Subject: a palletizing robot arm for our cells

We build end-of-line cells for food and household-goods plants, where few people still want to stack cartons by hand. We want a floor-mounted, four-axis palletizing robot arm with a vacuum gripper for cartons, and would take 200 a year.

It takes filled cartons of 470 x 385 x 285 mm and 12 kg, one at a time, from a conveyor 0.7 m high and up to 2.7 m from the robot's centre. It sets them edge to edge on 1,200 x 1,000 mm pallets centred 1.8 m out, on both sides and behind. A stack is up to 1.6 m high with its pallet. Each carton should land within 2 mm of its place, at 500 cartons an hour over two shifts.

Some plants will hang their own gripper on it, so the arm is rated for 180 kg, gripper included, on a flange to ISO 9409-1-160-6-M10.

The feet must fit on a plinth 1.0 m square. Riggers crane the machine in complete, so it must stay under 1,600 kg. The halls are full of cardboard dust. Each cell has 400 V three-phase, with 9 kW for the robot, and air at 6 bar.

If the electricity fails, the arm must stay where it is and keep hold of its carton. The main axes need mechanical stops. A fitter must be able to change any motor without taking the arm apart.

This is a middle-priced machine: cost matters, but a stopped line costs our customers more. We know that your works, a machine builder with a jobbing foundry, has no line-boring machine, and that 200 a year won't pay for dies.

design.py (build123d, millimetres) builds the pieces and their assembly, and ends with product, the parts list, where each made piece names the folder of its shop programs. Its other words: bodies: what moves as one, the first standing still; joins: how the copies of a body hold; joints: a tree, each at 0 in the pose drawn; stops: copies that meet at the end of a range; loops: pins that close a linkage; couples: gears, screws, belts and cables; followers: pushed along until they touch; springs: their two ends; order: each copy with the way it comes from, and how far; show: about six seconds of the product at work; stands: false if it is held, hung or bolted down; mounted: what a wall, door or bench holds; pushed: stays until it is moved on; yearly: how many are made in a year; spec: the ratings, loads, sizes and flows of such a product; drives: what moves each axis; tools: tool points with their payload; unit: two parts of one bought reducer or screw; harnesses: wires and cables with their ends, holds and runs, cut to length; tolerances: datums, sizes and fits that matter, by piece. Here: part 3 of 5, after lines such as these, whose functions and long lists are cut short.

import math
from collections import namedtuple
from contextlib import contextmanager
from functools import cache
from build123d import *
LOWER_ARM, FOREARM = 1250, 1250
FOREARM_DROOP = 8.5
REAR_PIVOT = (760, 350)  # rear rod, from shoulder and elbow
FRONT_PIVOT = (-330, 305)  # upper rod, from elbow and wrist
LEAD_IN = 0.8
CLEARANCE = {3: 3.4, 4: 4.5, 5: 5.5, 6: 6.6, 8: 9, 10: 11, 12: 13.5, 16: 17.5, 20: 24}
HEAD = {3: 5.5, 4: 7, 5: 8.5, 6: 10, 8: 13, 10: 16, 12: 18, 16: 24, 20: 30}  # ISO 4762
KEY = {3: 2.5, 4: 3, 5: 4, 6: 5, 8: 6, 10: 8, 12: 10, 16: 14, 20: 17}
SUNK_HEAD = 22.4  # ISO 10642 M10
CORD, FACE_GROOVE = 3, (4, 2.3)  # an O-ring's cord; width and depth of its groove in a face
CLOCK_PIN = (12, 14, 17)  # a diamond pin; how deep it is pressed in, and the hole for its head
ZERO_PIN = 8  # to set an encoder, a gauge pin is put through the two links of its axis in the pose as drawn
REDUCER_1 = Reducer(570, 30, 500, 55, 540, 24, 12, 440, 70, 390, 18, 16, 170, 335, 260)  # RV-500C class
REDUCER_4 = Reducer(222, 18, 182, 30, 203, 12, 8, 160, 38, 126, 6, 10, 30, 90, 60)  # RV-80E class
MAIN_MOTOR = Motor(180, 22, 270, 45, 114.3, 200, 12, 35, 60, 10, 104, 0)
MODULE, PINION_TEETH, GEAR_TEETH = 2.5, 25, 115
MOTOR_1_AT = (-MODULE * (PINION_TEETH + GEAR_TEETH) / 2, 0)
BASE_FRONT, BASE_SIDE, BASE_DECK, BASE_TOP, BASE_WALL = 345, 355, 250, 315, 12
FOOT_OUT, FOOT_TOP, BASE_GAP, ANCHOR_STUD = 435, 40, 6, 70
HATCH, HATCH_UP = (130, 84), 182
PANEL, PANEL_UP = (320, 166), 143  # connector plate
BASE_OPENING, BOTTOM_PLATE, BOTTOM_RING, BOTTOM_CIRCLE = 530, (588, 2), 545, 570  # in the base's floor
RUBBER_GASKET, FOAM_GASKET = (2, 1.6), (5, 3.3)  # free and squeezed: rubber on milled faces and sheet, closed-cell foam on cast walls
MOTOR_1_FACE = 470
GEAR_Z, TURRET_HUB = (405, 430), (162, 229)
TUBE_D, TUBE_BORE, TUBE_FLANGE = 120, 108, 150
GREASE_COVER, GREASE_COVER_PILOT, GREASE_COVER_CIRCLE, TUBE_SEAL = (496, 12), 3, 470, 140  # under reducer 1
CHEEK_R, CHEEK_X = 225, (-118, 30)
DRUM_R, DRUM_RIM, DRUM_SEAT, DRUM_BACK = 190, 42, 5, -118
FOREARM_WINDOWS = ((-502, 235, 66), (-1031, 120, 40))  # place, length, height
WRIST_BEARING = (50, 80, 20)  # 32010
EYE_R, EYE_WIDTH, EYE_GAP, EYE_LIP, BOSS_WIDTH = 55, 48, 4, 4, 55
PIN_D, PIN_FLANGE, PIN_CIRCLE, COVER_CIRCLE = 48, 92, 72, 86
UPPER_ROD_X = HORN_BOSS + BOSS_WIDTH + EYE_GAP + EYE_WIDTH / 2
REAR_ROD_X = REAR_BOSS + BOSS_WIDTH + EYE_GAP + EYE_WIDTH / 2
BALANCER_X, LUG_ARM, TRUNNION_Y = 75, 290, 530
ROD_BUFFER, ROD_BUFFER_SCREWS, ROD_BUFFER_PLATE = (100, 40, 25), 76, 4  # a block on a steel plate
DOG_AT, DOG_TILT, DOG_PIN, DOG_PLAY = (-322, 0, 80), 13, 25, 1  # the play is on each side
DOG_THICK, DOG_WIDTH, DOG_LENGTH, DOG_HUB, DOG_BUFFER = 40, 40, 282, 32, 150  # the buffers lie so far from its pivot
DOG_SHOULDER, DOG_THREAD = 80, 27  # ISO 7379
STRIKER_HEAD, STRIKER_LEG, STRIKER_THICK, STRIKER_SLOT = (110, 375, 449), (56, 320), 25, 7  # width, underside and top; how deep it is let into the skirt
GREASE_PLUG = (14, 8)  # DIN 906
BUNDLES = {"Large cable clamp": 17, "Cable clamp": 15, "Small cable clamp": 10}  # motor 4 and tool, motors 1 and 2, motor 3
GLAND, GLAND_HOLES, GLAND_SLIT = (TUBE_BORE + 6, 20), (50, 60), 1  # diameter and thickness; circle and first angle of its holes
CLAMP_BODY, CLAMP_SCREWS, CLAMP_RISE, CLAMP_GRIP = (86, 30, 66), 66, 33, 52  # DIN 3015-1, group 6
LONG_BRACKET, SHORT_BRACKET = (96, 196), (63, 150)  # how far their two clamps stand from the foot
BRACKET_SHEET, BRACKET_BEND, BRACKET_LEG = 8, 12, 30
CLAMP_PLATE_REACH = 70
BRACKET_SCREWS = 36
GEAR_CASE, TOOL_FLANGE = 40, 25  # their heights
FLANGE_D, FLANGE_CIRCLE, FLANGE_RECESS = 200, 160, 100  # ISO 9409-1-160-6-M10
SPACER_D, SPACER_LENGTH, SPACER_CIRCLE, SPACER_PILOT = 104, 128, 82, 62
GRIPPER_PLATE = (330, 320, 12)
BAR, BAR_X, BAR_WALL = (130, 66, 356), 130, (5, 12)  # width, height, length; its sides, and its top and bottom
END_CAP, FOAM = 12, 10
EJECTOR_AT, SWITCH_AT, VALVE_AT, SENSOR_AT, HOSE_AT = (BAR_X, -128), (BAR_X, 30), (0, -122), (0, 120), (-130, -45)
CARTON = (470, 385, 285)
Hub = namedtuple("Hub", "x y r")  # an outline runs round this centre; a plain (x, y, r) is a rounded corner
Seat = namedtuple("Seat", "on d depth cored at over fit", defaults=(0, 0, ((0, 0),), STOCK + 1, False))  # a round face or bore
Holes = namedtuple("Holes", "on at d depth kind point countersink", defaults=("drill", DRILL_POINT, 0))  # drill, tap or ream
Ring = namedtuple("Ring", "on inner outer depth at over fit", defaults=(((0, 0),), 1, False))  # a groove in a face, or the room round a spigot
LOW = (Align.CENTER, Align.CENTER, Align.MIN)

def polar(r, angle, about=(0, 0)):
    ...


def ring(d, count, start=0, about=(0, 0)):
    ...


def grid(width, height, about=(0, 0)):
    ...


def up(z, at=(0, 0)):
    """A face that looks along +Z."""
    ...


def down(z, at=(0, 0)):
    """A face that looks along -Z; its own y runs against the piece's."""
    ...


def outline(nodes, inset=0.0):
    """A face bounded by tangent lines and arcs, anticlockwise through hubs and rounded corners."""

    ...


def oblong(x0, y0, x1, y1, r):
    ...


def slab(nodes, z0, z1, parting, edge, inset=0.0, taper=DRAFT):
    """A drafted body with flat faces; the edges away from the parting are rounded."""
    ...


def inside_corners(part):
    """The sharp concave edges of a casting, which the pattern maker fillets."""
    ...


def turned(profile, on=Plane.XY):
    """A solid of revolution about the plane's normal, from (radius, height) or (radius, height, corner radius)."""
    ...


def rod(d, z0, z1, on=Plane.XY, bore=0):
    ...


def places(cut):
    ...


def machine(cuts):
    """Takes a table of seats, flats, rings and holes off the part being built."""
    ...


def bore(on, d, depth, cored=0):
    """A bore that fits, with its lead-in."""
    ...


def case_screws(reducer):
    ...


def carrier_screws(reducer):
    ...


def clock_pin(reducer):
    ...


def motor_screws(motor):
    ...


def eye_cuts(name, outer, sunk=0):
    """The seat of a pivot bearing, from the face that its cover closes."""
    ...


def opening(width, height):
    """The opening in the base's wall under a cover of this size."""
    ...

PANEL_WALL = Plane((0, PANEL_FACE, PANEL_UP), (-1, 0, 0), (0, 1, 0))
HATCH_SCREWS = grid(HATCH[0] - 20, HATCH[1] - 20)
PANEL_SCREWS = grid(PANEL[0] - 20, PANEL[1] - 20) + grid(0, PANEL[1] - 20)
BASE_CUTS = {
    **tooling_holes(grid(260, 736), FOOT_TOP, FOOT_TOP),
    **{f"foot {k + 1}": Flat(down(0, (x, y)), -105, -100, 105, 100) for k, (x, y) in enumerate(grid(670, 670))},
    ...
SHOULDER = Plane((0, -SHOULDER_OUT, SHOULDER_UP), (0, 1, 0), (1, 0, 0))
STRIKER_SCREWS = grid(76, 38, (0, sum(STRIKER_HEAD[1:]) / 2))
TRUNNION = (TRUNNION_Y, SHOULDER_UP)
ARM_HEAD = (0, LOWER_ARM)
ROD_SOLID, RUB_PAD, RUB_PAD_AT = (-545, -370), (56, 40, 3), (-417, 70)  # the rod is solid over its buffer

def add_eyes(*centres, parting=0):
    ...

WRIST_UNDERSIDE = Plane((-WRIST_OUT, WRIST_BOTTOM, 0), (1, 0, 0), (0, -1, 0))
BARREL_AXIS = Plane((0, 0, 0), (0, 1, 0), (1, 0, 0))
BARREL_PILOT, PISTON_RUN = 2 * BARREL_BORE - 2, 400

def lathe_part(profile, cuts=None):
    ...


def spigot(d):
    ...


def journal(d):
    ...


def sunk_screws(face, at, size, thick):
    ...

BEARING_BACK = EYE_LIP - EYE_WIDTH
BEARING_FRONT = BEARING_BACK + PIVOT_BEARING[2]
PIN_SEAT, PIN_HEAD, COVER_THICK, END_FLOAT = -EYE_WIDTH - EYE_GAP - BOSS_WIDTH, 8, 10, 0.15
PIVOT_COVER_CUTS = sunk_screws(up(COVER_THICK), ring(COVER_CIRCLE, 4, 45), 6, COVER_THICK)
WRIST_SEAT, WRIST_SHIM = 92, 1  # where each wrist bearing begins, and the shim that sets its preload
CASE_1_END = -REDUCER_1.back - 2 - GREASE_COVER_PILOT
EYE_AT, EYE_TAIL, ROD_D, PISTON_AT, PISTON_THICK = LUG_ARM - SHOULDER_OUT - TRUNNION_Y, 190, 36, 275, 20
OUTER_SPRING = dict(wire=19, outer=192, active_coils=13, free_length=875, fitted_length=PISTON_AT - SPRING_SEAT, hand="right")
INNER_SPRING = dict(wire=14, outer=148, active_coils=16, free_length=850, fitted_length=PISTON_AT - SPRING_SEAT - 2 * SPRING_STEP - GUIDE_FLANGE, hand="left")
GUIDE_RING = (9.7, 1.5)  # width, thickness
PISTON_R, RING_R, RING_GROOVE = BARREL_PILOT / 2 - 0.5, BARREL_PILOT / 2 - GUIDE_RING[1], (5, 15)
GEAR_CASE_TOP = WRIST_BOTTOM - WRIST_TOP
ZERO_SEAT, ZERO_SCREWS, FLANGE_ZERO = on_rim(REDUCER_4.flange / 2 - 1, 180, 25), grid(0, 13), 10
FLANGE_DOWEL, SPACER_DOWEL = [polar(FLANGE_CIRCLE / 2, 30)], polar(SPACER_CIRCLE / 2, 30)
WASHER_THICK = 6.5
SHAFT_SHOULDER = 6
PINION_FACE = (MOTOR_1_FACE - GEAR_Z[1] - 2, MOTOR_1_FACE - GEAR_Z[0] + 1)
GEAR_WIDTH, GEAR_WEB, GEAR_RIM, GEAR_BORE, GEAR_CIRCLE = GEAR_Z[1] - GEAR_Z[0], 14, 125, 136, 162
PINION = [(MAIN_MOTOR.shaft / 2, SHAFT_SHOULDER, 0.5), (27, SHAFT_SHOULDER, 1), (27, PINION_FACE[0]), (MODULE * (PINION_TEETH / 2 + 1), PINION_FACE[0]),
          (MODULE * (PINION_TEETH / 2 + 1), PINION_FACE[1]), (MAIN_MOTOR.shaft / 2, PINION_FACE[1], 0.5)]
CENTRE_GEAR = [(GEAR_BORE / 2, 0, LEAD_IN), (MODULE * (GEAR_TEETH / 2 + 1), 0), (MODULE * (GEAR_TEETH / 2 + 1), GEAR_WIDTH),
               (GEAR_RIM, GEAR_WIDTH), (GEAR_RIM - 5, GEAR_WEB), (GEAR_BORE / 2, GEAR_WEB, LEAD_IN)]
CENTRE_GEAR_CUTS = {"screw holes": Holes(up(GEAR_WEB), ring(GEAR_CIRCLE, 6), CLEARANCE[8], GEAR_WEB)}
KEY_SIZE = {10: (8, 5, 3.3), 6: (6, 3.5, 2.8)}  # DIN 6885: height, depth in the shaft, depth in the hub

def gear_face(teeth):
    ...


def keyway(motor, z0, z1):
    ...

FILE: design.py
def make_pinion():
    with BuildPart() as pinion:
        extrude(Pos(Z=PINION_FACE[0]) * gear_face(PINION_TEETH), PINION_FACE[1] - PINION_FACE[0], dir=(0, 0, 1))
        add(rod(40, 0, PINION_FACE[1]), mode=Mode.SUBTRACT)
        add(lathe_part([*PINION[:2], (27, PINION_FACE[1]), PINION[-1]]))
        add(keyway(MAIN_MOTOR, 0, PINION_FACE[1]), mode=Mode.SUBTRACT)
    return pinion.part


def make_centre_gear():
    with BuildPart() as gear:
        extrude(gear_face(GEAR_TEETH), GEAR_WIDTH, dir=(0, 0, 1))
        add(rod(2 * GEAR_RIM + 10, 0, GEAR_WIDTH) - lathe_part(CENTRE_GEAR), mode=Mode.SUBTRACT)
        machine(CENTRE_GEAR_CUTS)
    return gear.part


# ================================================================ balancer eye
EYE_END = Plane((EYE_TAIL, 0, 0), (0, 1, 0), (1, 0, 0))
BALANCER_EYE_CUTS = {**eye_cuts("eye", down(-EYE_WIDTH / 2)), "rod seat": Seat(EYE_END, 76), "rod thread": Holes(EYE_END, [(0, 0)], 24, 44, "tap")}
EYE_LOCK = {"set screw": Holes(up(22), [(EYE_TAIL - 22, 0)], 8, 14, "tap")}


def coil(spring):
    return rod(spring["outer"], 0, spring["fitted_length"], bore=spring["outer"] - 2 * spring["wire"])


def make_outer_spring():
    return coil(OUTER_SPRING)


def make_inner_spring():
    return coil(INNER_SPRING)


def balancer_eye_casting():
    with BuildPart() as eye:
        add(slab([Hub(0, 0, EYE_R - 2), (EYE_TAIL + 3, -25, 8), (EYE_TAIL + 3, 25, 8)], -22, 22, 0, 5))
        add_eyes((0, 0))
        fillet(inside_corners(eye.part), 2)
    return eye.part


def make_balancer_eye():
    with BuildPart() as eye:
        add(balancer_eye_casting())
        machine(BALANCER_EYE_CUTS | EYE_LOCK)
    return eye.part


# ================================================================ sheet pieces
HATCH_SHEET, PANEL_SHEET = 3, 6
SOCKET_CUTOUT, SOCKET_SCREWS = (36, 82), (32, 103)  # size 16B
POWER_SOCKET, SIGNAL_SOCKET, TOOL_SOCKET, AIR_INLET, EARTH_AT = (100, 0), (45, 0), (-85, -42), (-122, -42), (130, 10)
BOARD, BOARD_AT, BOARD_HOLES, STANDOFF = (130, 70, 1.6), (-58, 20), (120, 60), 16
BOARD_COVER, BOARD_COVER_SCREWS = (146, 95), (100, 84)
INLET_PLUG, ENCODER_PLUGS = (0, -26), [(x, 2) for x in (-39, -10, 19, 48)]
CELL_AT, CELL_PEGS = (3, 22), 17
SHELF_DOWN, SHELF_REACH, SHELF_NECK, SHELF_FOOT, SHELF_BEND = 60, 190, (-20, 66), 41, 8
SHELF_SCREWS, BASE_CLAMPS = [(-6, 29), (52, 29)], (-90, 0, 90)
GROMMET_THICK = 12
LARGE_GROMMET, SMALL_GROMMET = ((long + 5, high + 4) for _, long, high in FOREARM_WINDOWS)
CLAMP_PLATE_THREADS = ring(CLAMP_SCREWS, 4, about=(0, CLAMP_PLATE_REACH))


GREASE_COVER_CUTS = {  # z = 0 is the wet side
    "seal seat": bore(down(0), TUBE_SEAL, 9, TUBE_D + 6),
    "pilot": Ring(down(0), 2 * spigot(REDUCER_1.carrier), GREASE_COVER[0] + 4, GREASE_COVER_PILOT, fit=True),
    "screw holes": Holes(up(GREASE_COVER[1]), ring(GREASE_COVER_CIRCLE, 12), CLEARANCE[8], GREASE_COVER[1]),
    "drain": Holes(up(GREASE_COVER[1]), [polar(185, -43)], 14, GREASE_COVER[1] + 3, "tap"),
}


def grease_cover_blank():
    with BuildSketch() as blank:
        Circle(GREASE_COVER[0] / 2)
        Circle(GREASE_COVER_CUTS["seal seat"].cored / 2, mode=Mode.SUBTRACT)
    return blank.sketch


def make_grease_cover():
    with BuildPart() as cover:
        extrude(grease_cover_blank(), GREASE_COVER[1])
        machine(GREASE_COVER_CUTS)
    return cover.part


def make_hatch():
    with BuildPart() as hatch:
        with BuildSketch():
            RectangleRounded(*HATCH, 8)
            with Locations(HATCH_SCREWS):
                Circle(CLEARANCE[6] / 2, mode=Mode.SUBTRACT)
        extrude(amount=HATCH_SHEET)
    return hatch.part


def make_bottom_plate():
    with BuildPart() as plate:
        with BuildSketch():
            Circle(BOTTOM_PLATE[0] / 2)
            with Locations(BASE_CUTS["bottom screws"].at):
                Circle(CLEARANCE[5] / 2, mode=Mode.SUBTRACT)
        extrude(amount=BOTTOM_PLATE[1])
    return plate.part


Gasket = namedtuple("Gasket", "thick outside window screws screw")
HATCH_GASKET = Gasket(FOAM_GASKET[0], (*HATCH, 8), opening(*HATCH), HATCH_SCREWS, 6)
PANEL_GASKET = Gasket(RUBBER_GASKET[0], (*PANEL, 8), opening(*PANEL), PANEL_SCREWS, 6)
BOARD_GASKET = Gasket(RUBBER_GASKET[0], (*BOARD_COVER, 6), (BOARD[0] + 3, BOARD[1] + 3, 3), grid(*BOARD_COVER_SCREWS), 4)


def flat_gasket(gasket):
    with BuildPart() as frame:
        with BuildSketch():
            RectangleRounded(*gasket.outside)
            RectangleRounded(*gasket.window, mode=Mode.SUBTRACT)
            with Locations(gasket.screws):
                Circle(CLEARANCE[gasket.screw] / 2, mode=Mode.SUBTRACT)
        extrude(amount=gasket.thick)
    return frame.part


PANEL_CUTS = {
    "socket screws": Holes(up(PANEL_SHEET), grid(*SOCKET_SCREWS, POWER_SOCKET) + grid(*SOCKET_SCREWS, SIGNAL_SOCKET), 4, PANEL_SHEET + 2, "tap"),
    "earth screw": Holes(up(PANEL_SHEET), [EARTH_AT], 6, PANEL_SHEET + 2, "tap"),
    "cover screws": Holes(up(PANEL_SHEET), grid(*BOARD_COVER_SCREWS, BOARD_AT), 4, PANEL_SHEET + 2, "tap"),
    "shelf screws": Holes(down(0), [(-y, SHELF_DOWN - z) for y, z in SHELF_SCREWS], 6, PANEL_SHEET + 2, "tap"),
}
BOARD_COVER_CUTS = {"standoffs": Holes(up(HATCH_SHEET), grid(*BOARD_HOLES), 4.2, HATCH_SHEET + 1)}


def panel_blank():
    with BuildSketch() as blank:
        RectangleRounded(*PANEL, 8)
        with Locations(PANEL_SCREWS):
            Circle(CLEARANCE[6] / 2, mode=Mode.SUBTRACT)
        with Locations(POWER_SOCKET, SIGNAL_SOCKET):
            RectangleRounded(*SOCKET_CUTOUT, 2, mode=Mode.SUBTRACT)
        with Locations(TOOL_SOCKET, AIR_INLET):
            Circle(10.15, mode=Mode.SUBTRACT)
        with Locations(BOARD_AT):
            RectangleRounded(BOARD[0] + 4, BOARD[1] + 4, 3, mode=Mode.SUBTRACT)
    return blank.sketch


def make_connector_plate():
    with BuildPart() as plate:
        extrude(panel_blank(), PANEL_SHEET)
        machine(PANEL_CUTS)
    return plate.part


def board_cover_blank():
    with BuildSketch() as blank:
        RectangleRounded(*BOARD_COVER, 6)
        with Locations(grid(*BOARD_COVER_SCREWS)):
            Circle(CLEARANCE[4] / 2, mode=Mode.SUBTRACT)
    return blank.sketch


def make_board_cover():
    """It carries the board, which is drawn out on it to change the cell"""
    with BuildPart() as cover:
        extrude(board_cover_blank(), HATCH_SHEET)
        machine(BOARD_COVER_CUTS)
    return cover.part


def make_encoder_board():
    with BuildPart() as board:
        with BuildSketch():
            Rectangle(*BOARD[:2])
            with Locations(grid(*BOARD_HOLES) + grid(CELL_PEGS, 0, CELL_AT)):
                Circle(1.6, mode=Mode.SUBTRACT)
        extrude(amount=BOARD[2])
    return board.part


BRACKET_WIDTH, BRACKET_TOE = (58, 34), -14  # at its foot and at its tip
BRACKET_NECK = (22, 40)
LEG_FACE = Plane((BRACKET_LEG, 0, 0), (0, 0, 1), (-1, 0, 0))


def bracket_threads(clamps):
    return Holes(LEG_FACE, [p for z in clamps for p in grid(CLAMP_SCREWS, 0, (z, 0))], 6, BRACKET_SHEET + 2, "tap")


def bracket_length(clamps):
    return clamps[1] + CLAMP_BODY[0] / 2 + 2


def cable_bracket(clamps):
    t, wide, slim, length = BRACKET_SHEET, BRACKET_WIDTH[0] / 2, BRACKET_WIDTH[1] / 2, bracket_length(clamps)
    section = [(BRACKET_TOE, 0, 0), (BRACKET_LEG + t, 0, BRACKET_BEND + t), (BRACKET_LEG + t, length, 0), (BRACKET_LEG, length, 0), (BRACKET_LEG, t, BRACKET_BEND), (BRACKET_TOE, t, 0)]
    edge = [(wide, 0), (wide, BRACKET_NECK[0]), (slim, BRACKET_NECK[1]), (slim, length)]
    with BuildPart() as bracket:
        extrude(Plane.XZ * outline(section), wide, both=True)
        with BuildSketch(Plane.YZ):
            Polygon(*edge, *[(-y, z) for y, z in reversed(edge)], align=None)
        extrude(amount=50, both=True, mode=Mode.INTERSECT)
        machine({"foot": Holes(up(t), grid(0, BRACKET_SCREWS), CLEARANCE[8], t), "clamps": bracket_threads(clamps)})
    return bracket.part


def make_long_bracket():
    return cable_bracket(LONG_BRACKET)


def make_short_bracket():
    return cable_bracket(SHORT_BRACKET)


SHELF_BAR = (SHELF_REACH - 18, SHELF_REACH + 18, BASE_CLAMPS[2] + CLAMP_BODY[0] / 2)  # from, to, half its length
SHELF_CUTS = {
    "foot holes": Holes(Plane.YZ.offset(PANEL_SHEET), SHELF_SCREWS, CLEARANCE[6], PANEL_SHEET),
    "clamp screws": Holes(up(PANEL_SHEET), [p for y in BASE_CLAMPS for p in grid(0, CLAMP_SCREWS, (SHELF_REACH, y))], 6, PANEL_SHEET + 2, "tap"),
}


def shelf_plan(start):
    (near, far, half), (right, left) = SHELF_BAR, SHELF_NECK
    return outline([(start, right, 0), (near, right, 20), (near, -half, 6), (far, -half, 6), (far, half, 6), (near, half, 6), (near, left, 20), (start, left, 0)])


def make_clamp_shelf():
    """It holds the base's cable clamps on the connector plate, so that they are closed outside and go in with it"""
    t, far = PANEL_SHEET, SHELF_BAR[1]
    section = [(0, 0, SHELF_BEND + t), (far, 0, 0), (far, t, 0), (t, t, SHELF_BEND), (t, SHELF_FOOT, 0), (0, SHELF_FOOT, 0)]
    with BuildPart() as shelf:
        extrude(Plane.XZ * outline(section), SHELF_BAR[2], both=True)
        extrude(shelf_plan(0), SHELF_FOOT, mode=Mode.INTERSECT)
        machine(SHELF_CUTS)
    return shelf.part


DOG_CUTS = {"pivot": bore(up(DOG_THICK), DOG_PIN + 0.1, DOG_THICK + 0.5)}
DOG_FLANK = [(60, DOG_WIDTH / 2, 40), (DOG_LENGTH, DOG_WIDTH / 2, 6)]
DOG_PLAN = [Hub(0, 0, DOG_HUB), *[(x, -y, r) for x, y, r in DOG_FLANK], *reversed(DOG_FLANK)]


def make_stop_dog():
    """It holds the drive's peak, 35 kN at the striker. A crash at full speed squeezes the buffer and then bends it, at about 60 kN,
    which striker, pivot and base bear; it is then renewed"""
    with BuildPart() as dog:
        extrude(outline(DOG_PLAN), DOG_THICK)
        machine(DOG_CUTS)
    return dog.part


# X runs out from axis 4, Y down from the wrist's underside.
BLOCK_IN, BLOCK_OUT, BLOCK_THICK, BLOCK_PIN = -ZERO_SEAT.origin.X, 130, 25, GEAR_CASE + REDUCER_4.front + FLANGE_ZERO
ZERO_BLOCK = [(BLOCK_IN, 12, 1), (BLOCK_OUT, 12, 1), (BLOCK_OUT, BLOCK_PIN + 10, 4), (FLANGE_D / 2 + 3, BLOCK_PIN + 10, 2), (FLANGE_D / 2 + 3, BLOCK_PIN - 10, 2),
              (BLOCK_IN + 4, BLOCK_PIN - 18, 4), (BLOCK_IN + 4, GEAR_CASE + 1, 3), (BLOCK_IN, GEAR_CASE - 3, 1)]
BLOCK_FACE = Plane((BLOCK_OUT, 0, BLOCK_THICK / 2), (0, 0, -1), (1, 0, 0))
ZERO_BLOCK_CUTS = {
    "screw holes": Holes(BLOCK_FACE, [(0, ZERO_SEAT.origin.Z + y) for _, y in ZERO_SCREWS], CLEARANCE[6], BLOCK_OUT - BLOCK_IN + 1),
    "zero hole": Holes(BLOCK_FACE, [(0, BLOCK_PIN)], ZERO_PIN, BLOCK_OUT - FLANGE_D / 2, "ream"),
}


def make_zero_block():
    """It guides the gauge pin into the tool flange."""
    with BuildPart() as block:
        extrude(outline(ZERO_BLOCK), BLOCK_THICK)
        machine(ZERO_BLOCK_CUTS)
    return block.part


STRIKER_SIDE = [(STRIKER_LEG[0] / 2, STRIKER_LEG[1], 10), (STRIKER_LEG[0] / 2, STRIKER_HEAD[1], 10), *[(STRIKER_HEAD[0] / 2, z, 3) for z in STRIKER_HEAD[1:]]]
STRIKER_PLAN = STRIKER_SIDE + [(-y, z, r) for y, z, r in reversed(STRIKER_SIDE)]
STRIKER_CUTS = {"screw holes": Holes(up(STRIKER_THICK), STRIKER_SCREWS, CLEARANCE[16], STRIKER_THICK + 1)}


def make_striker():
    """The sides of its slot and its four screws take the blow"""
    with BuildPart() as striker:
        extrude(outline(STRIKER_PLAN), STRIKER_THICK)
        machine(STRIKER_CUTS)
    return striker.part

def make_rub_pad():
    with BuildPart() as pad:
        with BuildSketch():
            RectangleRounded(*RUB_PAD[:2], 4)
        extrude(amount=RUB_PAD[2])
    return pad.part


CLAMP_PLATE_CUTS = {"clamp screws": Holes(up(BRACKET_SHEET), CLAMP_PLATE_THREADS, 6, BRACKET_SHEET + 2, "tap")}


def clamp_plate_blank():
    with BuildSketch() as blank:
        add(outline(oblong(-CLAMP_BODY[0] / 2, -15, CLAMP_BODY[0] / 2, CLAMP_PLATE_REACH + CLAMP_BODY[0] / 2, 12)))
        with Locations(grid(BRACKET_SCREWS, 0)):
            Circle(CLEARANCE[8] / 2, mode=Mode.SUBTRACT)
    return blank.sketch


def make_clamp_plate():
    with BuildPart() as plate:
        extrude(clamp_plate_blank(), BRACKET_SHEET)
        machine(CLAMP_PLATE_CUTS)
    return plate.part


def window_grommet(size):
    """A blind grommet, which closes a far window of the forearm"""
    with BuildPart() as grommet:
        with BuildSketch():
            SlotOverall(*size)
        extrude(amount=GROMMET_THICK)
    return grommet.part


def make_tube_gland():
    """A plug of closed-cell foam that shuts the cable tube. Its slits open to take the bundles, and close as it is pushed in"""
    with BuildPart() as gland:
        with BuildSketch():
            Circle(GLAND[0] / 2)
            for at, d in zip(PolarLocations(GLAND_HOLES[0] / 2, len(BUNDLES), GLAND_HOLES[1]), BUNDLES.values()):
                with Locations(at):
                    Circle(d / 2, mode=Mode.SUBTRACT)
                    Rectangle(GLAND[0], GLAND_SLIT, align=(Align.MIN, Align.CENTER), mode=Mode.SUBTRACT)
        extrude(amount=GLAND[1])
    return gland.part


def make_large_grommet():
    return window_grommet(LARGE_GROMMET)


def make_small_grommet():
    return window_grommet(SMALL_GROMMET)


# ================================================================ gripper: z = 0 is the plate's underside
SUCTION_HOLES = [(x, y) for x in (-40, 0, 40) for y in range(-160, 161, 40)]
RESTRICTOR = 0.8  # an uncovered cell leaks 5 l/min, so a bar keeps its vacuum with a whole row open
FOAM_PAD, FOAM_HOLE = (BAR[0], BAR[2] + 2 * END_CAP, 5), 24
GASKET, GASKET_WINDOW = 1, (BAR[0] - 2 * BAR_WALL[0], BAR[1] - 2 * BAR_WALL[1], 2)
GASKET_SQUEEZE, FOAM_SQUEEZE = 0.2, 3
CAP_SCREWS = grid(BAR[0] - 30, BAR[1] - BAR_WALL[1])
CAP_GASKET = Gasket(GASKET, (*BAR[:2], 3), GASKET_WINDOW, CAP_SCREWS, 6)
BAR_ENDS = [Plane((0, way * BAR[2] / 2, -BAR[1] / 2), (1, 0, 0), (0, way, 0)) for way in (-1, 1)]
BAR_CUTS = {
    "plate screws": Holes(up(0), grid(40, 230, (0, 20)), 8, BAR_WALL[1] + 3, "tap"),
    "vacuum port": Holes(up(0), [(0, EJECTOR_AT[1])], 14, BAR_WALL[1] + 4, "tap"),
    "switch port": Holes(up(0), [(0, SWITCH_AT[1])], 5, BAR_WALL[1] + 2, "tap"),
    "suction holes": Holes(down(-BAR[1]), SUCTION_HOLES, 5, BAR_WALL[1] - 4),
    "restrictors": Holes(down(BAR_WALL[1] - BAR[1] - 4), SUCTION_HOLES, RESTRICTOR, 4.5),
    "front cap screws": Holes(BAR_ENDS[0], CAP_SCREWS, 6, 13, "tap"),
    "rear cap screws": Holes(BAR_ENDS[1], CAP_SCREWS, 6, 13, "tap"),
}
END_CAP_OUTLINE = oblong(-BAR[0] / 2, -BAR[1] / 2, BAR[0] / 2, BAR[1] / 2, 3)
END_CAP_CUTS = sunk_screws(up(END_CAP), CAP_SCREWS, 6, END_CAP)
PLATE_TOP = up(GRIPPER_PLATE[2])
VALVE_SCREWS = grid(84, 0)
HOSE_FOOT = Plane((*HOSE_AT, GRIPPER_PLATE[2]), polar(1, 135), (0, 0, 1))
GRIPPER_PLATE_CUTS = {
    "pilot": bore(PLATE_TOP, SPACER_PILOT, GRIPPER_PLATE[2] + 0.5, SPACER_PILOT - 4),
    "spacer screws": Holes(PLATE_TOP, ring(SPACER_CIRCLE, 6, 90), CLEARANCE[10], GRIPPER_PLATE[2]),
    "dowel": Holes(PLATE_TOP, [SPACER_DOWEL[::-1]], 10.1, GRIPPER_PLATE[2]),
    "bar screws": Holes(PLATE_TOP, [(x + hand * BAR_X, y) for hand in (-1, 1) for x, y in BAR_CUTS["plate screws"].at], CLEARANCE[8], GRIPPER_PLATE[2]),
    "ejector ports": Holes(PLATE_TOP, grid(2 * BAR_X, 0, (0, EJECTOR_AT[1])), 15, GRIPPER_PLATE[2]),
    "switch holes": Holes(PLATE_TOP, grid(2 * BAR_X, 0, (0, SWITCH_AT[1])), 20, GRIPPER_PLATE[2]),
    "valve screws": Holes(up(GRIPPER_PLATE[2], VALVE_AT), VALVE_SCREWS, 6, GRIPPER_PLATE[2] + 2, "tap"),
    "clamp screws": Holes(HOSE_FOOT, grid(CLAMP_SCREWS, 0), 6, GRIPPER_PLATE[2] + 2, "tap"),
    "sensor thread": Holes(PLATE_TOP, [SENSOR_AT], 18, GRIPPER_PLATE[2] + 3, "tap"),
}


def gripper_plate_blank():
    with BuildSketch() as blank:
        RectangleRounded(*GRIPPER_PLATE[:2], 10)
        Circle(SPACER_PILOT / 2 - 2, mode=Mode.SUBTRACT)
    return blank.sketch


def make_gripper_plate():
    with BuildPart() as plate:
        extrude(gripper_plate_blank(), GRIPPER_PLATE[2])
        machine(GRIPPER_PLATE_CUTS)
    return plate.part


def make_suction_bar():
    with BuildPart() as bar:
        with BuildSketch(BAR_ENDS[0]):
            Rectangle(*BAR[:2])
            Rectangle(BAR[0] - 2 * BAR_WALL[0], BAR[1] - 2 * BAR_WALL[1], mode=Mode.SUBTRACT)
        extrude(amount=-BAR[2])
        machine(BAR_CUTS)
    return bar.part


def make_end_cap():
    with BuildPart() as cap:
        extrude(outline(END_CAP_OUTLINE), END_CAP)
        machine(END_CAP_CUTS)
    return cap.part


def make_foam_pad():
    with BuildPart() as pad:
        with BuildSketch():
            RectangleRounded(*FOAM_PAD)
            with Locations(SUCTION_HOLES):
                Circle(FOAM_HOLE / 2, mode=Mode.SUBTRACT)
        extrude(amount=FOAM)
    return pad.part


# ================================================================ bought: cycloidal reducers
# Teeth, lobes and ring pins are left out, and discs and crankshafts ride with the carrier
ECCENTRIC, SLEEVE_BORE = 1.5, 126
SLEEVE_BEARING = (150, 190, 20)  # two open 61830 carry the input sleeve of reducer 1, and the centre gear on it
CASE_1_THREADS = Holes(down(CASE_1_END), GREASE_COVER_CUTS["screw holes"].at, 8, 18, "tap")


def layers(reducer):
    """Heights that part the planets, hold flange, rear bearing, two discs, front bearing and output flange."""
    top = reducer.front - 2 * reducer.out_screw - 4
    return [round(-reducer.back + (top + reducer.back) * k / 6, 1) for k in range(7)]


def crank_circle(reducer):
    return round(reducer.carrier * (0.62 if reducer is REDUCER_1 else 0.5))


def sun_d(reducer):
    return SLEEVE_BEARING[0] - 2 if reducer is REDUCER_1 else round(reducer.bore * 0.45)


def crank_d(reducer):
    return round(reducer.carrier * 0.1)


def race_d(reducer):
    return round(reducer.carrier * 0.88)


SLEEVE_SEATS = (layers(REDUCER_1)[1], REDUCER_1.front - SLEEVE_BEARING[2])


def grease_ways(reducer):
    """They lead the grease from the gear chamber down through reducer 1, to its drain."""
    return ring(220, 3, 30) if reducer is REDUCER_1 else []


def reducer_case(reducer):
    z, inner, pilot, nose = layers(reducer), reducer.carrier / 2, spigot(reducer.pilot), (reducer.circle - HEAD[reducer.screw]) / 2 - 1
    end, groove = reducer.front - 10, reducer.pilot / 2 - 2.4
    rear, cover = (CASE_1_END, {"cover screws": CASE_1_THREADS}) if reducer is REDUCER_1 else (z[1], {})
    profile = [(inner, rear), (pilot, rear, 1), (pilot, -9), (groove, -9), (groove, -5), (pilot, -5), (pilot, 0), (reducer.flange / 2, 0), (reducer.flange / 2, reducer.thick, 1),
               (nose, reducer.thick), (nose, end), (inner + 6, end), (inner + 6, end - 8), (inner + 0.5, end - 8), (inner + 0.5, z[6] - 1), (inner, z[6] - 1)]
    return lathe_part(profile, {"screws": Holes(up(reducer.thick), case_screws(reducer), CLEARANCE[reducer.screw], reducer.thick), **cover})


def carrier_threads(reducer):
    return Holes(up(reducer.front), carrier_screws(reducer), reducer.out_screw, 1.75 * reducer.out_screw + 1, "tap")


def reducer_carrier(reducer):
    z, race = layers(reducer), race_d(reducer) - 0.1
    with BuildPart() as carrier:
        add(lathe_part([(reducer.bore / 2, z[5]), (race / 2, z[5]), (race / 2, z[6]), (spigot(reducer.carrier), z[6]), (spigot(reducer.carrier), reducer.front, 1), (reducer.bore / 2, reducer.front)]))
        add([rod(race, z[1], z[3], bore=reducer.bore), *[rod(1.8 * crank_d(reducer), z[3], z[5], up(0, p)) for p in ring(crank_circle(reducer), 3, 60)]])
        add([rod(crank_d(reducer), z[1], z[6], up(0, p)) for p in ring(crank_circle(reducer), 3)], mode=Mode.SUBTRACT)
        if reducer is REDUCER_1:
            add([rod(SLEEVE_BEARING[1], at, at + SLEEVE_BEARING[2]) for at in SLEEVE_SEATS], mode=Mode.SUBTRACT)
            add([rod(16, z[0], reducer.front, up(0, p)) for p in grease_ways(reducer)], mode=Mode.SUBTRACT)
        machine({"screws": carrier_threads(reducer), "pin": Holes(up(reducer.front), [clock_pin(reducer)], *CLOCK_PIN[:2], "ream")})
    return carrier.part


def reducer_crankshaft(reducer):
    z, d = layers(reducer), crank_d(reducer)
    with BuildPart() as crank:
        add([rod(crank_circle(reducer) - sun_d(reducer) - 1, z[0], z[1] - 1), rod(d, z[0], z[6])])
        add([rod(1.4 * d, z[k] + 0.5, z[k + 1] - 0.5, up(0, (way * ECCENTRIC, 0))) for k, way in ((3, 1), (4, -1))])
    return crank.part


def reducer_disc(reducer):
    z, d = layers(reducer), crank_d(reducer)
    with BuildPart() as disc:
        with BuildSketch():
            Circle(reducer.carrier / 2 - ECCENTRIC - 0.5)
            Circle(reducer.bore / 2 + ECCENTRIC, mode=Mode.SUBTRACT)
            for start, r in ((0, 0.7 * d), (60, 0.9 * d + 2 * ECCENTRIC)):
                with Locations(ring(crank_circle(reducer), 3, start)):
                    Circle(r, mode=Mode.SUBTRACT)
            for p in grease_ways(reducer):
                with Locations(p):
                    Circle(8 + ECCENTRIC, mode=Mode.SUBTRACT)
        extrude(amount=z[4] - z[3] - 1)
    return disc.part


def reducer_bearing(reducer):
    z = layers(reducer)
    return rod(reducer.carrier, 0, z[3] - z[2] - 1, bore=race_d(reducer))


def lip_seal(shaft, d, width):
    return turned([(shaft / 2, 0), (d / 2, 0), (d / 2, width), (d / 2 - 1.5, width), (d / 2 - 1.5, 2), (shaft / 2 + 2, 2), (shaft / 2 + 1.5, width - 2), (shaft / 2, width - 2)])


def reducer_input(reducer, motor, distance):
    """The input gear, keyed on the motor's shaft; distance: from the motor's flange to the reducer's seat."""
    with BuildPart() as gear:
        add([rod(motor.shaft + 18, SHAFT_SHOULDER, motor.shaft_length + 4), rod(sun_d(reducer), motor.shaft_length, distance + layers(reducer)[1])])
        add([rod(motor.shaft, 0, motor.shaft_length + 1), keyway(motor, 0, motor.shaft_length + 1), rod(CLEARANCE[motor.key], 0, distance)], mode=Mode.SUBTRACT)
    return gear.part


SLEEVE_THREADS = Holes(up(GEAR_Z[0] - BASE_TOP), ring(GEAR_CIRCLE, 6), 8, 14, "tap")


def make_input_sleeve():
    seat, sun = GEAR_Z[0] - BASE_TOP, sun_d(REDUCER_1) / 2
    z, run, top = layers(REDUCER_1), journal(SLEEVE_BEARING[0]), REDUCER_1.front
    return lathe_part([(SLEEVE_BORE / 2, z[0]), (sun, z[0]), (sun, z[1]), (run, z[1]), (run, top), (run + 5, top), (run + 5, seat - 14), (90, seat - 14), (90, seat),
                       (spigot(GEAR_BORE), seat), (spigot(GEAR_BORE), seat + 15, 1), (SLEEVE_BORE / 2, seat + 15)], {"screws": SLEEVE_THREADS})


# ================================================================ bought: servo motors
def motor_section(motor, shrink=0):
    """The square frame, with its corners cut away for the screws."""
    with BuildSketch() as frame:
        Rectangle(motor.square - shrink, motor.square - shrink)
        across = motor.circle - HEAD[motor.screw] - 6 - shrink
        Rectangle(across, across, rotation=45, mode=Mode.INTERSECT) if shrink else Circle(motor.circle / 2 + 4, mode=Mode.INTERSECT)
        if not shrink:
            with Locations(motor_screws(motor)):
                Circle(HEAD[motor.screw] / 2 + 5, mode=Mode.SUBTRACT)
    return frame.sketch


def brake_z(motor):
    return -motor.body + 85


def power_socket(motor):
    return Plane((-motor.square / 2 - 16, 0, -motor.body + 35), (0, 1, 0), (-1, 0, 0))


def encoder_socket(motor):
    return Plane((-motor.square / 2 - 4, 0, -motor.body - motor.cap / 2), (0, 1, 0), (-1, 0, 0))


def motor_stator(motor):
    with BuildPart() as stator:
        with BuildSketch():
            Rectangle(motor.square, motor.square)
            Circle(motor.circle / 2 + 1.3 * motor.screw, mode=Mode.INTERSECT)
            with Locations(motor_screws(motor)):
                Circle(CLEARANCE[motor.screw] / 2, mode=Mode.SUBTRACT)
        extrude(amount=-motor.flange)
        extrude(motor_section(motor), brake_z(motor))
        add(lathe_part([(0, 0), (spigot(motor.pilot), 0), (spigot(motor.pilot), 4, LEAD_IN), (0, 4)]))
        add([rod(motor.shaft + 10.2, -10, 5), rod(2 * motor.shaft + 12, -30, -6), rod(motor.rotor + 2, brake_z(motor), -26)], mode=Mode.SUBTRACT)
    return stator.part


def key_shape(motor):
    height, sunk, _ = KEY_SIZE[motor.key]
    with BuildPart() as key:
        with BuildSketch(Plane((motor.shaft / 2 - sunk, 0, motor.shaft_length / 2 + 3), (0, 0, 1), (1, 0, 0))):
            SlotOverall(motor.shaft_length - 15, motor.key)
        extrude(amount=height)
    return key.part


def shaft_thread(motor):
    return Holes(up(motor.shaft_length), [(0, 0)], motor.key, 26, "tap")


def motor_rotor(motor):
    with BuildPart() as rotor:
        add(lathe_part([(0, -motor.body - 20), (6, -motor.body - 20), (6, -motor.body + 2), (motor.shaft / 2 + 5, -motor.body + 2), (motor.shaft / 2 + 5, SHAFT_SHOULDER),
                        (motor.shaft / 2, SHAFT_SHOULDER), (motor.shaft / 2, motor.shaft_length, 1), (0, motor.shaft_length)]))
        add(rod(motor.rotor, brake_z(motor) + 4, -30))
        add(key_shape(motor), mode=Mode.SUBTRACT)
        machine({"end": shaft_thread(motor)})
    return rotor.part


def motor_bearing(motor):
    return rod(2 * motor.shaft + 12, 0, 18, bore=motor.shaft + 10.06)


def motor_brake(motor):
    """The rear end shield, with the spring-applied brake and the power socket."""
    with BuildPart() as brake:
        extrude(Pos(Z=-motor.body) * motor_section(motor), motor.body + brake_z(motor))
        add(rod(26, -18, 0, power_socket(motor)))
        add([rod(motor.shaft + 10.2, -motor.body, 0), rod(2 * motor.shaft + 12, brake_z(motor) - 18, 0)], mode=Mode.SUBTRACT)
    return brake.part


def motor_encoder(motor):
    return rod(58, -motor.body - 24, -motor.body, bore=12.1)


def motor_cap(motor):
    """The wrist motor's cap is bevelled toward the forearm, which comes down beside it"""
    with BuildPart() as cap:
        extrude(Pos(Z=-motor.body) * motor_section(motor, 8), -motor.cap)
        chamfer(cap.edges().group_by(Axis.Z)[0], 3)
        if motor.bevel:
            with Locations(Pos(0, 4 - motor.square / 2, -motor.body - motor.cap) * Rot(X=35)):
                Box(motor.square, 2 * motor.bevel, motor.square, mode=Mode.SUBTRACT)
        add(rod(20, -12, 0, encoder_socket(motor)))
        add(rod(motor.square / 2, 4 - motor.body - motor.cap, 0), mode=Mode.SUBTRACT)
    return cap.part


def make_rating_plate():
    with BuildPart() as plate:
        with BuildSketch(Plane((MAIN_MOTOR.square / 2, 0, (brake_z(MAIN_MOTOR) - MAIN_MOTOR.body) / 2), (0, 0, 1), (1, 0, 0))):
            RectangleRounded(80, 50, 3)
        extrude(amount=0.8)
    return plate.part


# ================================================================ bought: standard parts
def cap_screw(size, length):
    with BuildPart() as screw:
        add(lathe_part([(0, -length), (size / 2, -length, 0.6 * min(1, size / 5)), (size / 2, 0), (HEAD[size] / 2, 0), (HEAD[size] / 2, size, size / 10), (0, size)]))
        with BuildSketch(Plane.XY.offset(size)):
            RegularPolygon(KEY[size] / 2, 6, major_radius=False)
        extrude(amount=-0.55 * size, mode=Mode.SUBTRACT)
    return screw.part


def hexagon(across, z0, z1):
    with BuildPart() as prism:
        with BuildSketch(Plane.XY.offset(z0)):
            RegularPolygon(across / 2, 6, major_radius=False)
        extrude(amount=z1 - z0)
    return prism.part


def sunk_screw(length):
    with BuildPart() as screw:
        add(lathe_part([(0, -length), (5, -length, 1), (5, 5 - SUNK_HEAD / 2), (SUNK_HEAD / 2, 0), (0, 0)]))
        add(hexagon(6, -4.4, 0), mode=Mode.SUBTRACT)
    return screw.part


def make_dog_screw():
    r, tip = spigot(DOG_PIN), -DOG_SHOULDER - DOG_THREAD
    with BuildPart() as screw:
        add(lathe_part([(0, tip), (10, tip, 1.5), (10, -DOG_SHOULDER), (r, -DOG_SHOULDER, 0.5), (r, 0), (18, 0), (18, 16, 1), (0, 16)]))
        add(hexagon(12, 6, 16), mode=Mode.SUBTRACT)
    return screw.part


def make_guide_ring():
    return rod(BARREL_PILOT - 0.08, 0, GUIDE_RING[0], bore=2 * RING_R)


def make_rod_nut():
    with BuildPart() as nut:
        add([hexagon(36, 0, 20.2), rod(34, 20.2, 27.1)])
        Hole(12)
    return nut.part


def make_set_screw():
    with BuildPart() as screw:
        add(lathe_part([(0, -10), (4, -10, 1), (4, 0, 0.6), (0, 0)]))
        add(hexagon(4, -4, 0), mode=Mode.SUBTRACT)
    return screw.part


def make_anchor_stud():
    """The 170 that are bonded into the floor are left out"""
    return lathe_part([(0, -ANCHOR_STUD), (10, -ANCHOR_STUD, 0.6), (10, 0), (0, 0)])


def make_anchor_washer():
    return rod(37, 0, 3, bore=21)


def make_anchor_nut():
    with BuildPart() as nut:
        add(hexagon(30, 0, 18))
        add(lathe_part([(10, 0), (15, 0), (17.5, 2), (17.5, 16), (15, 18), (10, 18)]), mode=Mode.INTERSECT)
    return nut.part


def lock_nut(thread, d, thick):
    with BuildPart() as nut:
        with BuildSketch():
            Circle(d / 2)
            Circle(thread / 2, mode=Mode.SUBTRACT)
            with PolarLocations(d / 2, 4):
                Rectangle(5, 6, mode=Mode.SUBTRACT)
        extrude(amount=thick)
    return nut.part


def dowel(d, length):
    return lathe_part([(0, 0), (d / 2, 0, d / 10), (d / 2, length, d / 10), (0, length)])


def make_diamond_pin():
    """Its head bears only across the line of the two dowels."""
    with BuildPart() as pin:
        add(lathe_part([(0, 0), (journal(12), 0, 1), (journal(12), 14), (5.94, 14), (5.94, 30, 1), (0, 30)]))
        with BuildSketch(Plane.XY.offset(14)):
            Circle(7)
            Polygon((8, 0), (0, 4.6), (-8, 0), (0, -4.6), align=None, mode=Mode.SUBTRACT)
        extrude(amount=16, mode=Mode.SUBTRACT)
    return pin.part


def bearing_ring(size, outer):
    """A roller bearing's outer ring, or its inner ring with the rollers; tapered races are drawn straight"""
    (r0, r1), width = (size[0] / 2, size[1] / 2), size[2]
    rim, track = r0 + (r1 - r0) * (0.7 if outer else 0.42), r0 + (r1 - r0) * 0.78 + 0.02 * outer
    race = [(rim, 0), (rim, 3 - 0.02 * outer), (track, 3 - 0.02 * outer), (track, width - 3 + 0.02 * outer), (rim, width - 3 + 0.02 * outer), (rim, width)]
    return lathe_part([(r1, 0, 0.6), (r1, width, 0.6), *race[::-1]] if outer else [(r0, width, 0.8), (r0, 0, 0.8), *race])


def o_ring(bore_d):
    with BuildPart() as seal:
        Torus(bore_d / 2 - 1, 1.5)
    return seal.part


def face_ring(inside):
    with BuildPart() as seal:
        Torus((inside + CORD) / 2, CORD / 2)
    return seal.part


def make_earth_lock_washer():
    return rod(11, 0, 0.7, bore=6.4)


def make_wrist_shim():
    return rod(WRIST_BEARING[1] - 0.2, 0, WRIST_SHIM, bore=70)


def make_standoff():
    return rod(4.2, 0, STANDOFF, bore=3)


def make_hole_plug():
    return lathe_part([(0, -6), (3.45, -6, 0.6), (3.45, 0), (0, 0)])


def buffer(d, height, stud):
    return turned([(0, -2 * stud), (stud / 2, -2 * stud), (stud / 2, 0), (d / 2, 0), (d / 2 - 1, height, 4), (0, height)])


def make_rod_buffer():
    length, width, height = ROD_BUFFER
    with BuildPart() as block:
        Box(length, width, height, align=LOW)
        fillet(block.edges().filter_by(Axis.Z) + block.edges().group_by(Axis.Z)[-1], 3)
        with Locations([(x, 0, height) for x, _ in grid(ROD_BUFFER_SCREWS, 0)]):
            CounterBoreHole(CLEARANCE[6] / 2, 5.6, height - ROD_BUFFER_PLATE)
    return block.part


def make_grease_plug():
    d, length = GREASE_PLUG
    with BuildPart() as plug:  # its taper is left out
        add(lathe_part([(0, -length), (d / 2, -length, 1), (d / 2, 0, 0.6), (0, 0)]))
        add(hexagon(7, -4, 0), mode=Mode.SUBTRACT)
    return plug.part


def make_grease_nipple():
    with BuildPart() as nipple:
        add(hexagon(8, 0, 4))
        add(turned([(0, -6), (3, -6), (3, 4), (2.2, 6), (3.4, 9, 1), (2, 11), (0, 11)]))
    return nipple.part


def tube_clamp(d):
    """Its two halves are drawn as one block"""
    width, length, height = CLAMP_BODY
    with BuildPart() as clamp:
        Box(width, length, height, align=LOW)
        fillet(clamp.edges().filter_by(Axis.Z), 6)
        with Locations((0, 0, CLAMP_RISE)):
            Cylinder(d / 2, length, rotation=(90, 0, 0), mode=Mode.SUBTRACT)
        with Locations([(x, 0, height) for x, _ in grid(CLAMP_SCREWS, 0)]):
            CounterBoreHole(CLEARANCE[6] / 2, 5.6, height - CLAMP_GRIP)
    return clamp.part


# ================================================================ bought: sockets and pneumatics
SOCKET_BACK, BULKHEAD_BACK = -18, -22


def make_heavy_socket():
    with BuildPart() as socket:
        with BuildSketch():
            RectangleRounded(44, 114, 4)
            with Locations(grid(*SOCKET_SCREWS)):
                Circle(CLEARANCE[4] / 2, mode=Mode.SUBTRACT)
        extrude(amount=5)
        with BuildSketch():
            RectangleRounded(43, 93, 5)
        extrude(amount=28)
        with BuildSketch(Plane.XY.offset(28)):
            RectangleRounded(36, 86, 3)
        extrude(amount=-14, mode=Mode.SUBTRACT)
        with BuildSketch():
            RectangleRounded(SOCKET_CUTOUT[0] - 2, SOCKET_CUTOUT[1] - 2, 2)
        extrude(amount=SOCKET_BACK)
    return socket.part


def bulkhead(passage, depth):
    with BuildPart() as body:
        add([hexagon(25, 0, 6), rod(20, BULKHEAD_BACK, 22)])
        add(rod(passage, 22 - depth, 22), mode=Mode.SUBTRACT)
    return body.part


def make_bulkhead_nut():
    with BuildPart() as nut:
        add(hexagon(25, 0, 5))
        Hole(10)
    return nut.part


EJECTOR_TOP, VALVE_BODY, SWITCH_TOP, FITTING_TOP = 92, (68, 50, 80), 24, 20


def make_drain_fitting():
    with BuildPart() as fitting:
        add([rod(14, -9, 0), hexagon(19, 0, 8), rod(17, 8, FITTING_TOP)])
        Hole(4)
    return fitting.part


def make_vacuum_switch():
    with BuildPart() as switch:
        add([rod(5, -5, 0), hexagon(12, 0, 16), rod(11, 16, SWITCH_TOP)])
    return switch.part


def make_ejector():
    with BuildPart() as ejector:
        add(turned([(4, -22), (7, -22), (7, 0), (11, 0), (11, 16), (19, 18, 2), (19, 80, 5), (7, 82), (7, EJECTOR_TOP), (3, EJECTOR_TOP), (3, 30), (4, 30)]))
        add(hexagon(24, 0, 12) - rod(8, 0, 12))
    return ejector.part


def make_valve():
    width, depth, height = VALVE_BODY
    with BuildPart() as valve:
        with BuildSketch():
            RectangleRounded(100, depth, 5)
            with Locations(VALVE_SCREWS):
                Circle(CLEARANCE[6] / 2, mode=Mode.SUBTRACT)
        extrude(amount=6)
        Box(width, depth, 44, align=LOW)
        with Locations(grid(36, 0)):
            Box(28, depth - 8, height - 10, align=LOW)
            Cylinder(7, height, align=LOW)
    return valve.part


def make_carton_sensor():
    with BuildPart() as sensor:
        add([rod(18, -40, 0), hexagon(24, 0, 4), rod(16.5, 4, 20)])
    return sensor.part


def make_carton():
    with BuildPart() as carton:
        Box(*CARTON, align=(Align.CENTER, Align.CENTER, Align.MAX))
        fillet(carton.edges(), 4)
    return carton.part


# ================================================================ where each copy sits, and the order in which it goes in
PLACES, BODIES, JOINS, ORDER = {}, {"base": []}, [], []
BENCH = [ORDER]
X, Y, Z = Vector(1, 0, 0), Vector(0, 1, 0), Vector(0, 0, 1)


def normal(place):
    return Plane(place).z_dir


def xyz(vector):
    return [round(v, 6) + 0.0 for v in vector]


def place(piece, body, *locations):
    """Registers copies of a piece on a body, and gives their names."""
    known = PLACES.setdefault(piece, [])
    names = [f"{piece}-{len(known) + k + 1}" for k in range(len(locations))]
    known += locations
    BODIES.setdefault(body, []).extend(names)
    return names


def step(names, way=None, travel=150):
    BENCH[-1].append({"put": names} | ({"from": xyz(way), "travel": travel} if BENCH[-1] else {}))
    return names


def fit(piece, body, *locations, way=None, travel=150):
    """Places copies and puts them in, along their own axis unless a way is given."""
    return step(place(piece, body, *locations), way or normal(locations[0]), travel)


def screws(body, frame, holes, grip, length, locked=False):
    """Cap screws into tapped holes, through a grip."""
    return fit(f"Screw M{holes.d}x{length}" + " with thread lock" * locked, body, *[frame * at * Pos(Z=grip) for at in places(holes)], travel=length + 30)


@contextmanager
def bench(name, way, travel):
    """What is fitted inside this block is built aside, and goes in as one."""
    BENCH.append([])
    yield
    steps = BENCH.pop()
    step([f"@{name}"], way, travel)
    BENCH[-1].insert(-1, {"group": name, "steps": steps})


def place_sleeve(seat):
    seats = [seat * Pos(Z=z) for z in SLEEVE_SEATS]
    return [*place("Reducer 1 input", "centre gear", seat), *place("Sleeve bearing inner ring", "centre gear", *seats), *place("Sleeve bearing outer ring", "turret", *seats)]


def fit_face_ring(axis, body, face):
    """The O-ring lies in the link's groove, held by grease, before the link meets the carrier."""
    fit(f"Carrier {axis} O-ring", body, face * Pos(Z=FACE_GROOVE[1] / 2), way=-normal(face))


def fit_reducer(axis, reducer, seat, case_body, carrier_body, turn=0):
    name, z, output = f"Reducer {axis}", layers(reducer), seat * Rot(Z=turn)
    with bench(name, normal(seat), 300):
        step([
            *place(f"{name} case", case_body, seat),
            *place(f"{name} main bearing", case_body, seat * Pos(Z=z[2] + 0.5), seat * Pos(Z=z[5])),
            *place(f"{name} lip seal", case_body, seat * down(reducer.front - 10).location),
            *place(f"{name} carrier", carrier_body, output),
            *place(f"{name} crankshaft", carrier_body, *[output * Pos(*p) for p in ring(crank_circle(reducer), 3)]),
            *place(f"{name} cycloid disc", carrier_body, output * Pos(ECCENTRIC, 0, z[3] + 0.5), output * Pos(-ECCENTRIC, 0, z[4] + 0.5)),
            *(place_sleeve(seat) if reducer is REDUCER_1 else []),
        ])
        pin = output * Pos(*clock_pin(reducer), reducer.front - CLOCK_PIN[1]) * Rot(Z=reducer.clock + 90)
        JOINS.append([*fit("Diamond pin", carrier_body, pin), f"{name} carrier-1", "press"])
        fit(f"Reducer {axis} O-ring", case_body, seat * Pos(Z=-7), way=-normal(seat))
        if reducer is REDUCER_1:
            with bench("grease cover", -Z, 150):
                cover, = fit("Grease cover", case_body, SUMP)  # it and the motors' flanges lie on liquid sealant, which is not drawn
                JOINS.append([*fit("Tube seal", case_body, SUMP * down(GREASE_COVER_CUTS["seal seat"].depth).location), cover, "press"])  # its lip faces the grease
                fit_in("Drain fitting", case_body, SUMP, GREASE_COVER_CUTS["drain"])
            screws(case_body, seat, CASE_1_THREADS, GREASE_COVER[1] - GREASE_COVER_PILOT, 25)
    screws(case_body, seat, Holes(Plane.XY, case_screws(reducer), reducer.screw, 0), reducer.thick, {1: 50, 2: 60, 3: 70, 4: 80}[axis])


def fit_motor(axis, kind, motor, body, length, gear_end=None):
    """A motor goes in and comes out with its gear: the reducer's input gear, which ends at gear_end, or else the pinion."""
    flange, rotor_body = MOTORS[axis - 1], f"rotor {axis}"
    with bench(rotor_body, -normal(flange), 200):
        step([
            *[copy for part in ("stator", "brake", "encoder", "cap") for copy in place(f"{kind} motor {part}", body, flange)],
            *place(f"{kind} motor bearing", body, flange * Pos(Z=-24), flange * Pos(Z=brake_z(motor) - 18)),
            *place(f"{kind} motor rotor", rotor_body, flange),
            *(place("Main motor rating plate", body, flange) if motor is MAIN_MOTOR else []),
        ])
        fit(f"{kind} motor key", rotor_body, flange, way=Plane(flange).x_dir)
        if gear_end:
            fit(f"Reducer {axis} input", rotor_body, flange)
            screws(rotor_body, flange, shaft_thread(motor), gear_end - motor.shaft_length, 40 if motor is MAIN_MOTOR else 60, locked=True)
        else:
            fit("Pinion", rotor_body, flange)
            fit("Pinion washer", rotor_body, flange * Pos(Z=PINION_FACE[1]))
            fit("Pinion screw with thread lock", rotor_body, flange * Pos(Z=PINION_FACE[1] + WASHER_THICK))
    screws(body, flange, Holes(down(0), motor_screws(motor), motor.screw, 0), motor.flange, length, locked=True)


def fit_bearing(name, at, shaft_body, housing_body, way=None):
    return step(place(f"{name} inner ring", shaft_body, at) + place(f"{name} outer ring", housing_body, at), way or normal(at), 80)


def fit_cover(piece, body, face, cuts):
    fit(piece, body, face, travel=60)
    screws(body, face, Holes(Plane.XY, cuts["screw holes"].at, 6, 0), cuts["counterbores"].on.origin.Z - cuts["counterbores"].depth, 16)


def fit_pivot(face, pin_body, eye_body):
    """A flanged pin through a boss, and on it the eye's bearing, lock nut and cover."""
    level = Plane(face.position, Y, normal(face)).location
    fit("Pivot pin", pin_body, level, way=-normal(face))
    screws(pin_body, level, Holes(down(PIN_SEAT), ring(PIN_CIRCLE, 4), 8, 0), PIN_HEAD, 25)
    fit_bearing("Pivot bearing", face * Pos(Z=BEARING_BACK), pin_body, eye_body)
    fit("Pivot nut", pin_body, face * Pos(Z=BEARING_FRONT), travel=40)
    fit_cover("Pivot cover", eye_body, face, PIVOT_COVER_CUTS)


HOLDS, OPEN_CLAMPS = {}, []


def fit_clamp(hold, piece, body, foot):
    """A clamp is left open until its harness lies in it."""
    name, = fit(piece, body, foot, travel=60)
    OPEN_CLAMPS.append((body, foot))
    HOLDS[hold] = {"by": name, "at": xyz((foot * Pos(Z=CLAMP_RISE)).position), "along": xyz(Plane(foot).y_dir)}


def close_clamps():
    while OPEN_CLAMPS:
        screws(*OPEN_CLAMPS.pop(0), Holes(Plane.XY, grid(CLAMP_SCREWS, 0), 6, 0), CLAMP_GRIP, 60, locked=True)


def fit_bracket(piece, body, foot, clamps, kind="Conduit clamp"):
    fit(piece, body, foot)
    screws(body, foot, Holes(Plane.XY, grid(0, BRACKET_SCREWS), 8, 0), BRACKET_SHEET, 20, locked=True)
    for hold, z in clamps.items():
        fit_clamp(hold, kind, body, foot * LEG_FACE.location * Pos(z, 0))


def fit_in(piece, body, frame, holes):
    return fit(piece, body, *[frame * at for at in places(holes)], travel=40)


def fit_rod_buffer(body, frame, holes):
    fit("Rod buffer", body, frame * holes.on.location, travel=40)
    screws(body, frame, holes, ROD_BUFFER_PLATE, 16, locked=True)


FLOOR, SIDE, ARM = Location(), Plane.YZ.location, SHOULDER.location
ELBOW = ARM * Pos(*ARM_HEAD)
FORE = ELBOW * Rot(Z=FOREARM_DROOP)
WRIST = ELBOW * Pos(*polar(-FOREARM, FOREARM_DROOP))
REAR_ROD = ARM * Pos(*REAR_PIVOT, REAR_ROD_X)
UPPER_ROD = ELBOW * Pos(*FRONT_PIVOT, UPPER_ROD_X) * Rot(Z=FOREARM_DROOP)
BARREL = SIDE * Pos(*TRUNNION, BALANCER_X)
PISTON = BARREL * BARREL_AXIS.location
EYE = BARREL * Pos(EYE_AT, 0)
UNDER_WRIST = WRIST * WRIST_UNDERSIDE.location
OUTPUT = UNDER_WRIST * Pos(Z=GEAR_CASE + REDUCER_4.front)
TOOL = OUTPUT * Pos(Z=TOOL_FLANGE)
GRIPPER = Pos(TOOL.position - Z * (SPACER_LENGTH + GRIPPER_PLATE[2]))
ON_GRIPPER = GRIPPER * PLATE_TOP.location
BARS = [GRIPPER * Pos(hand * BAR_X, 0) for hand in (-1, 1)]
PANEL_IN = PANEL_WALL.offset(RUBBER_GASKET[1]).location
PANEL_OUT = PANEL_IN * Pos(Z=PANEL_SHEET)
SHELF = PANEL_IN * Plane((0, -SHELF_DOWN, 0), (0, 0, -1), (0, 1, 0)).location
SUMP = down(BASE_TOP + CASE_1_END + GREASE_COVER_PILOT).location
BOARD_LID = PANEL_OUT * Pos(*BOARD_AT, RUBBER_GASKET[1])
BOARD_PLACE = BOARD_LID * down(HATCH_SHEET - STANDOFF).location
MOTORS = [down(MOTOR_1_FACE, MOTOR_1_AT).location, ARM * Pos(Z=CHEEK_X[0]) * Rot(Z=180), FORE * Pos(Z=DRUM_BACK) * Rot(Z=180), UNDER_WRIST * Pos(Z=GEAR_CASE_TOP) * Rot(Z=90)]
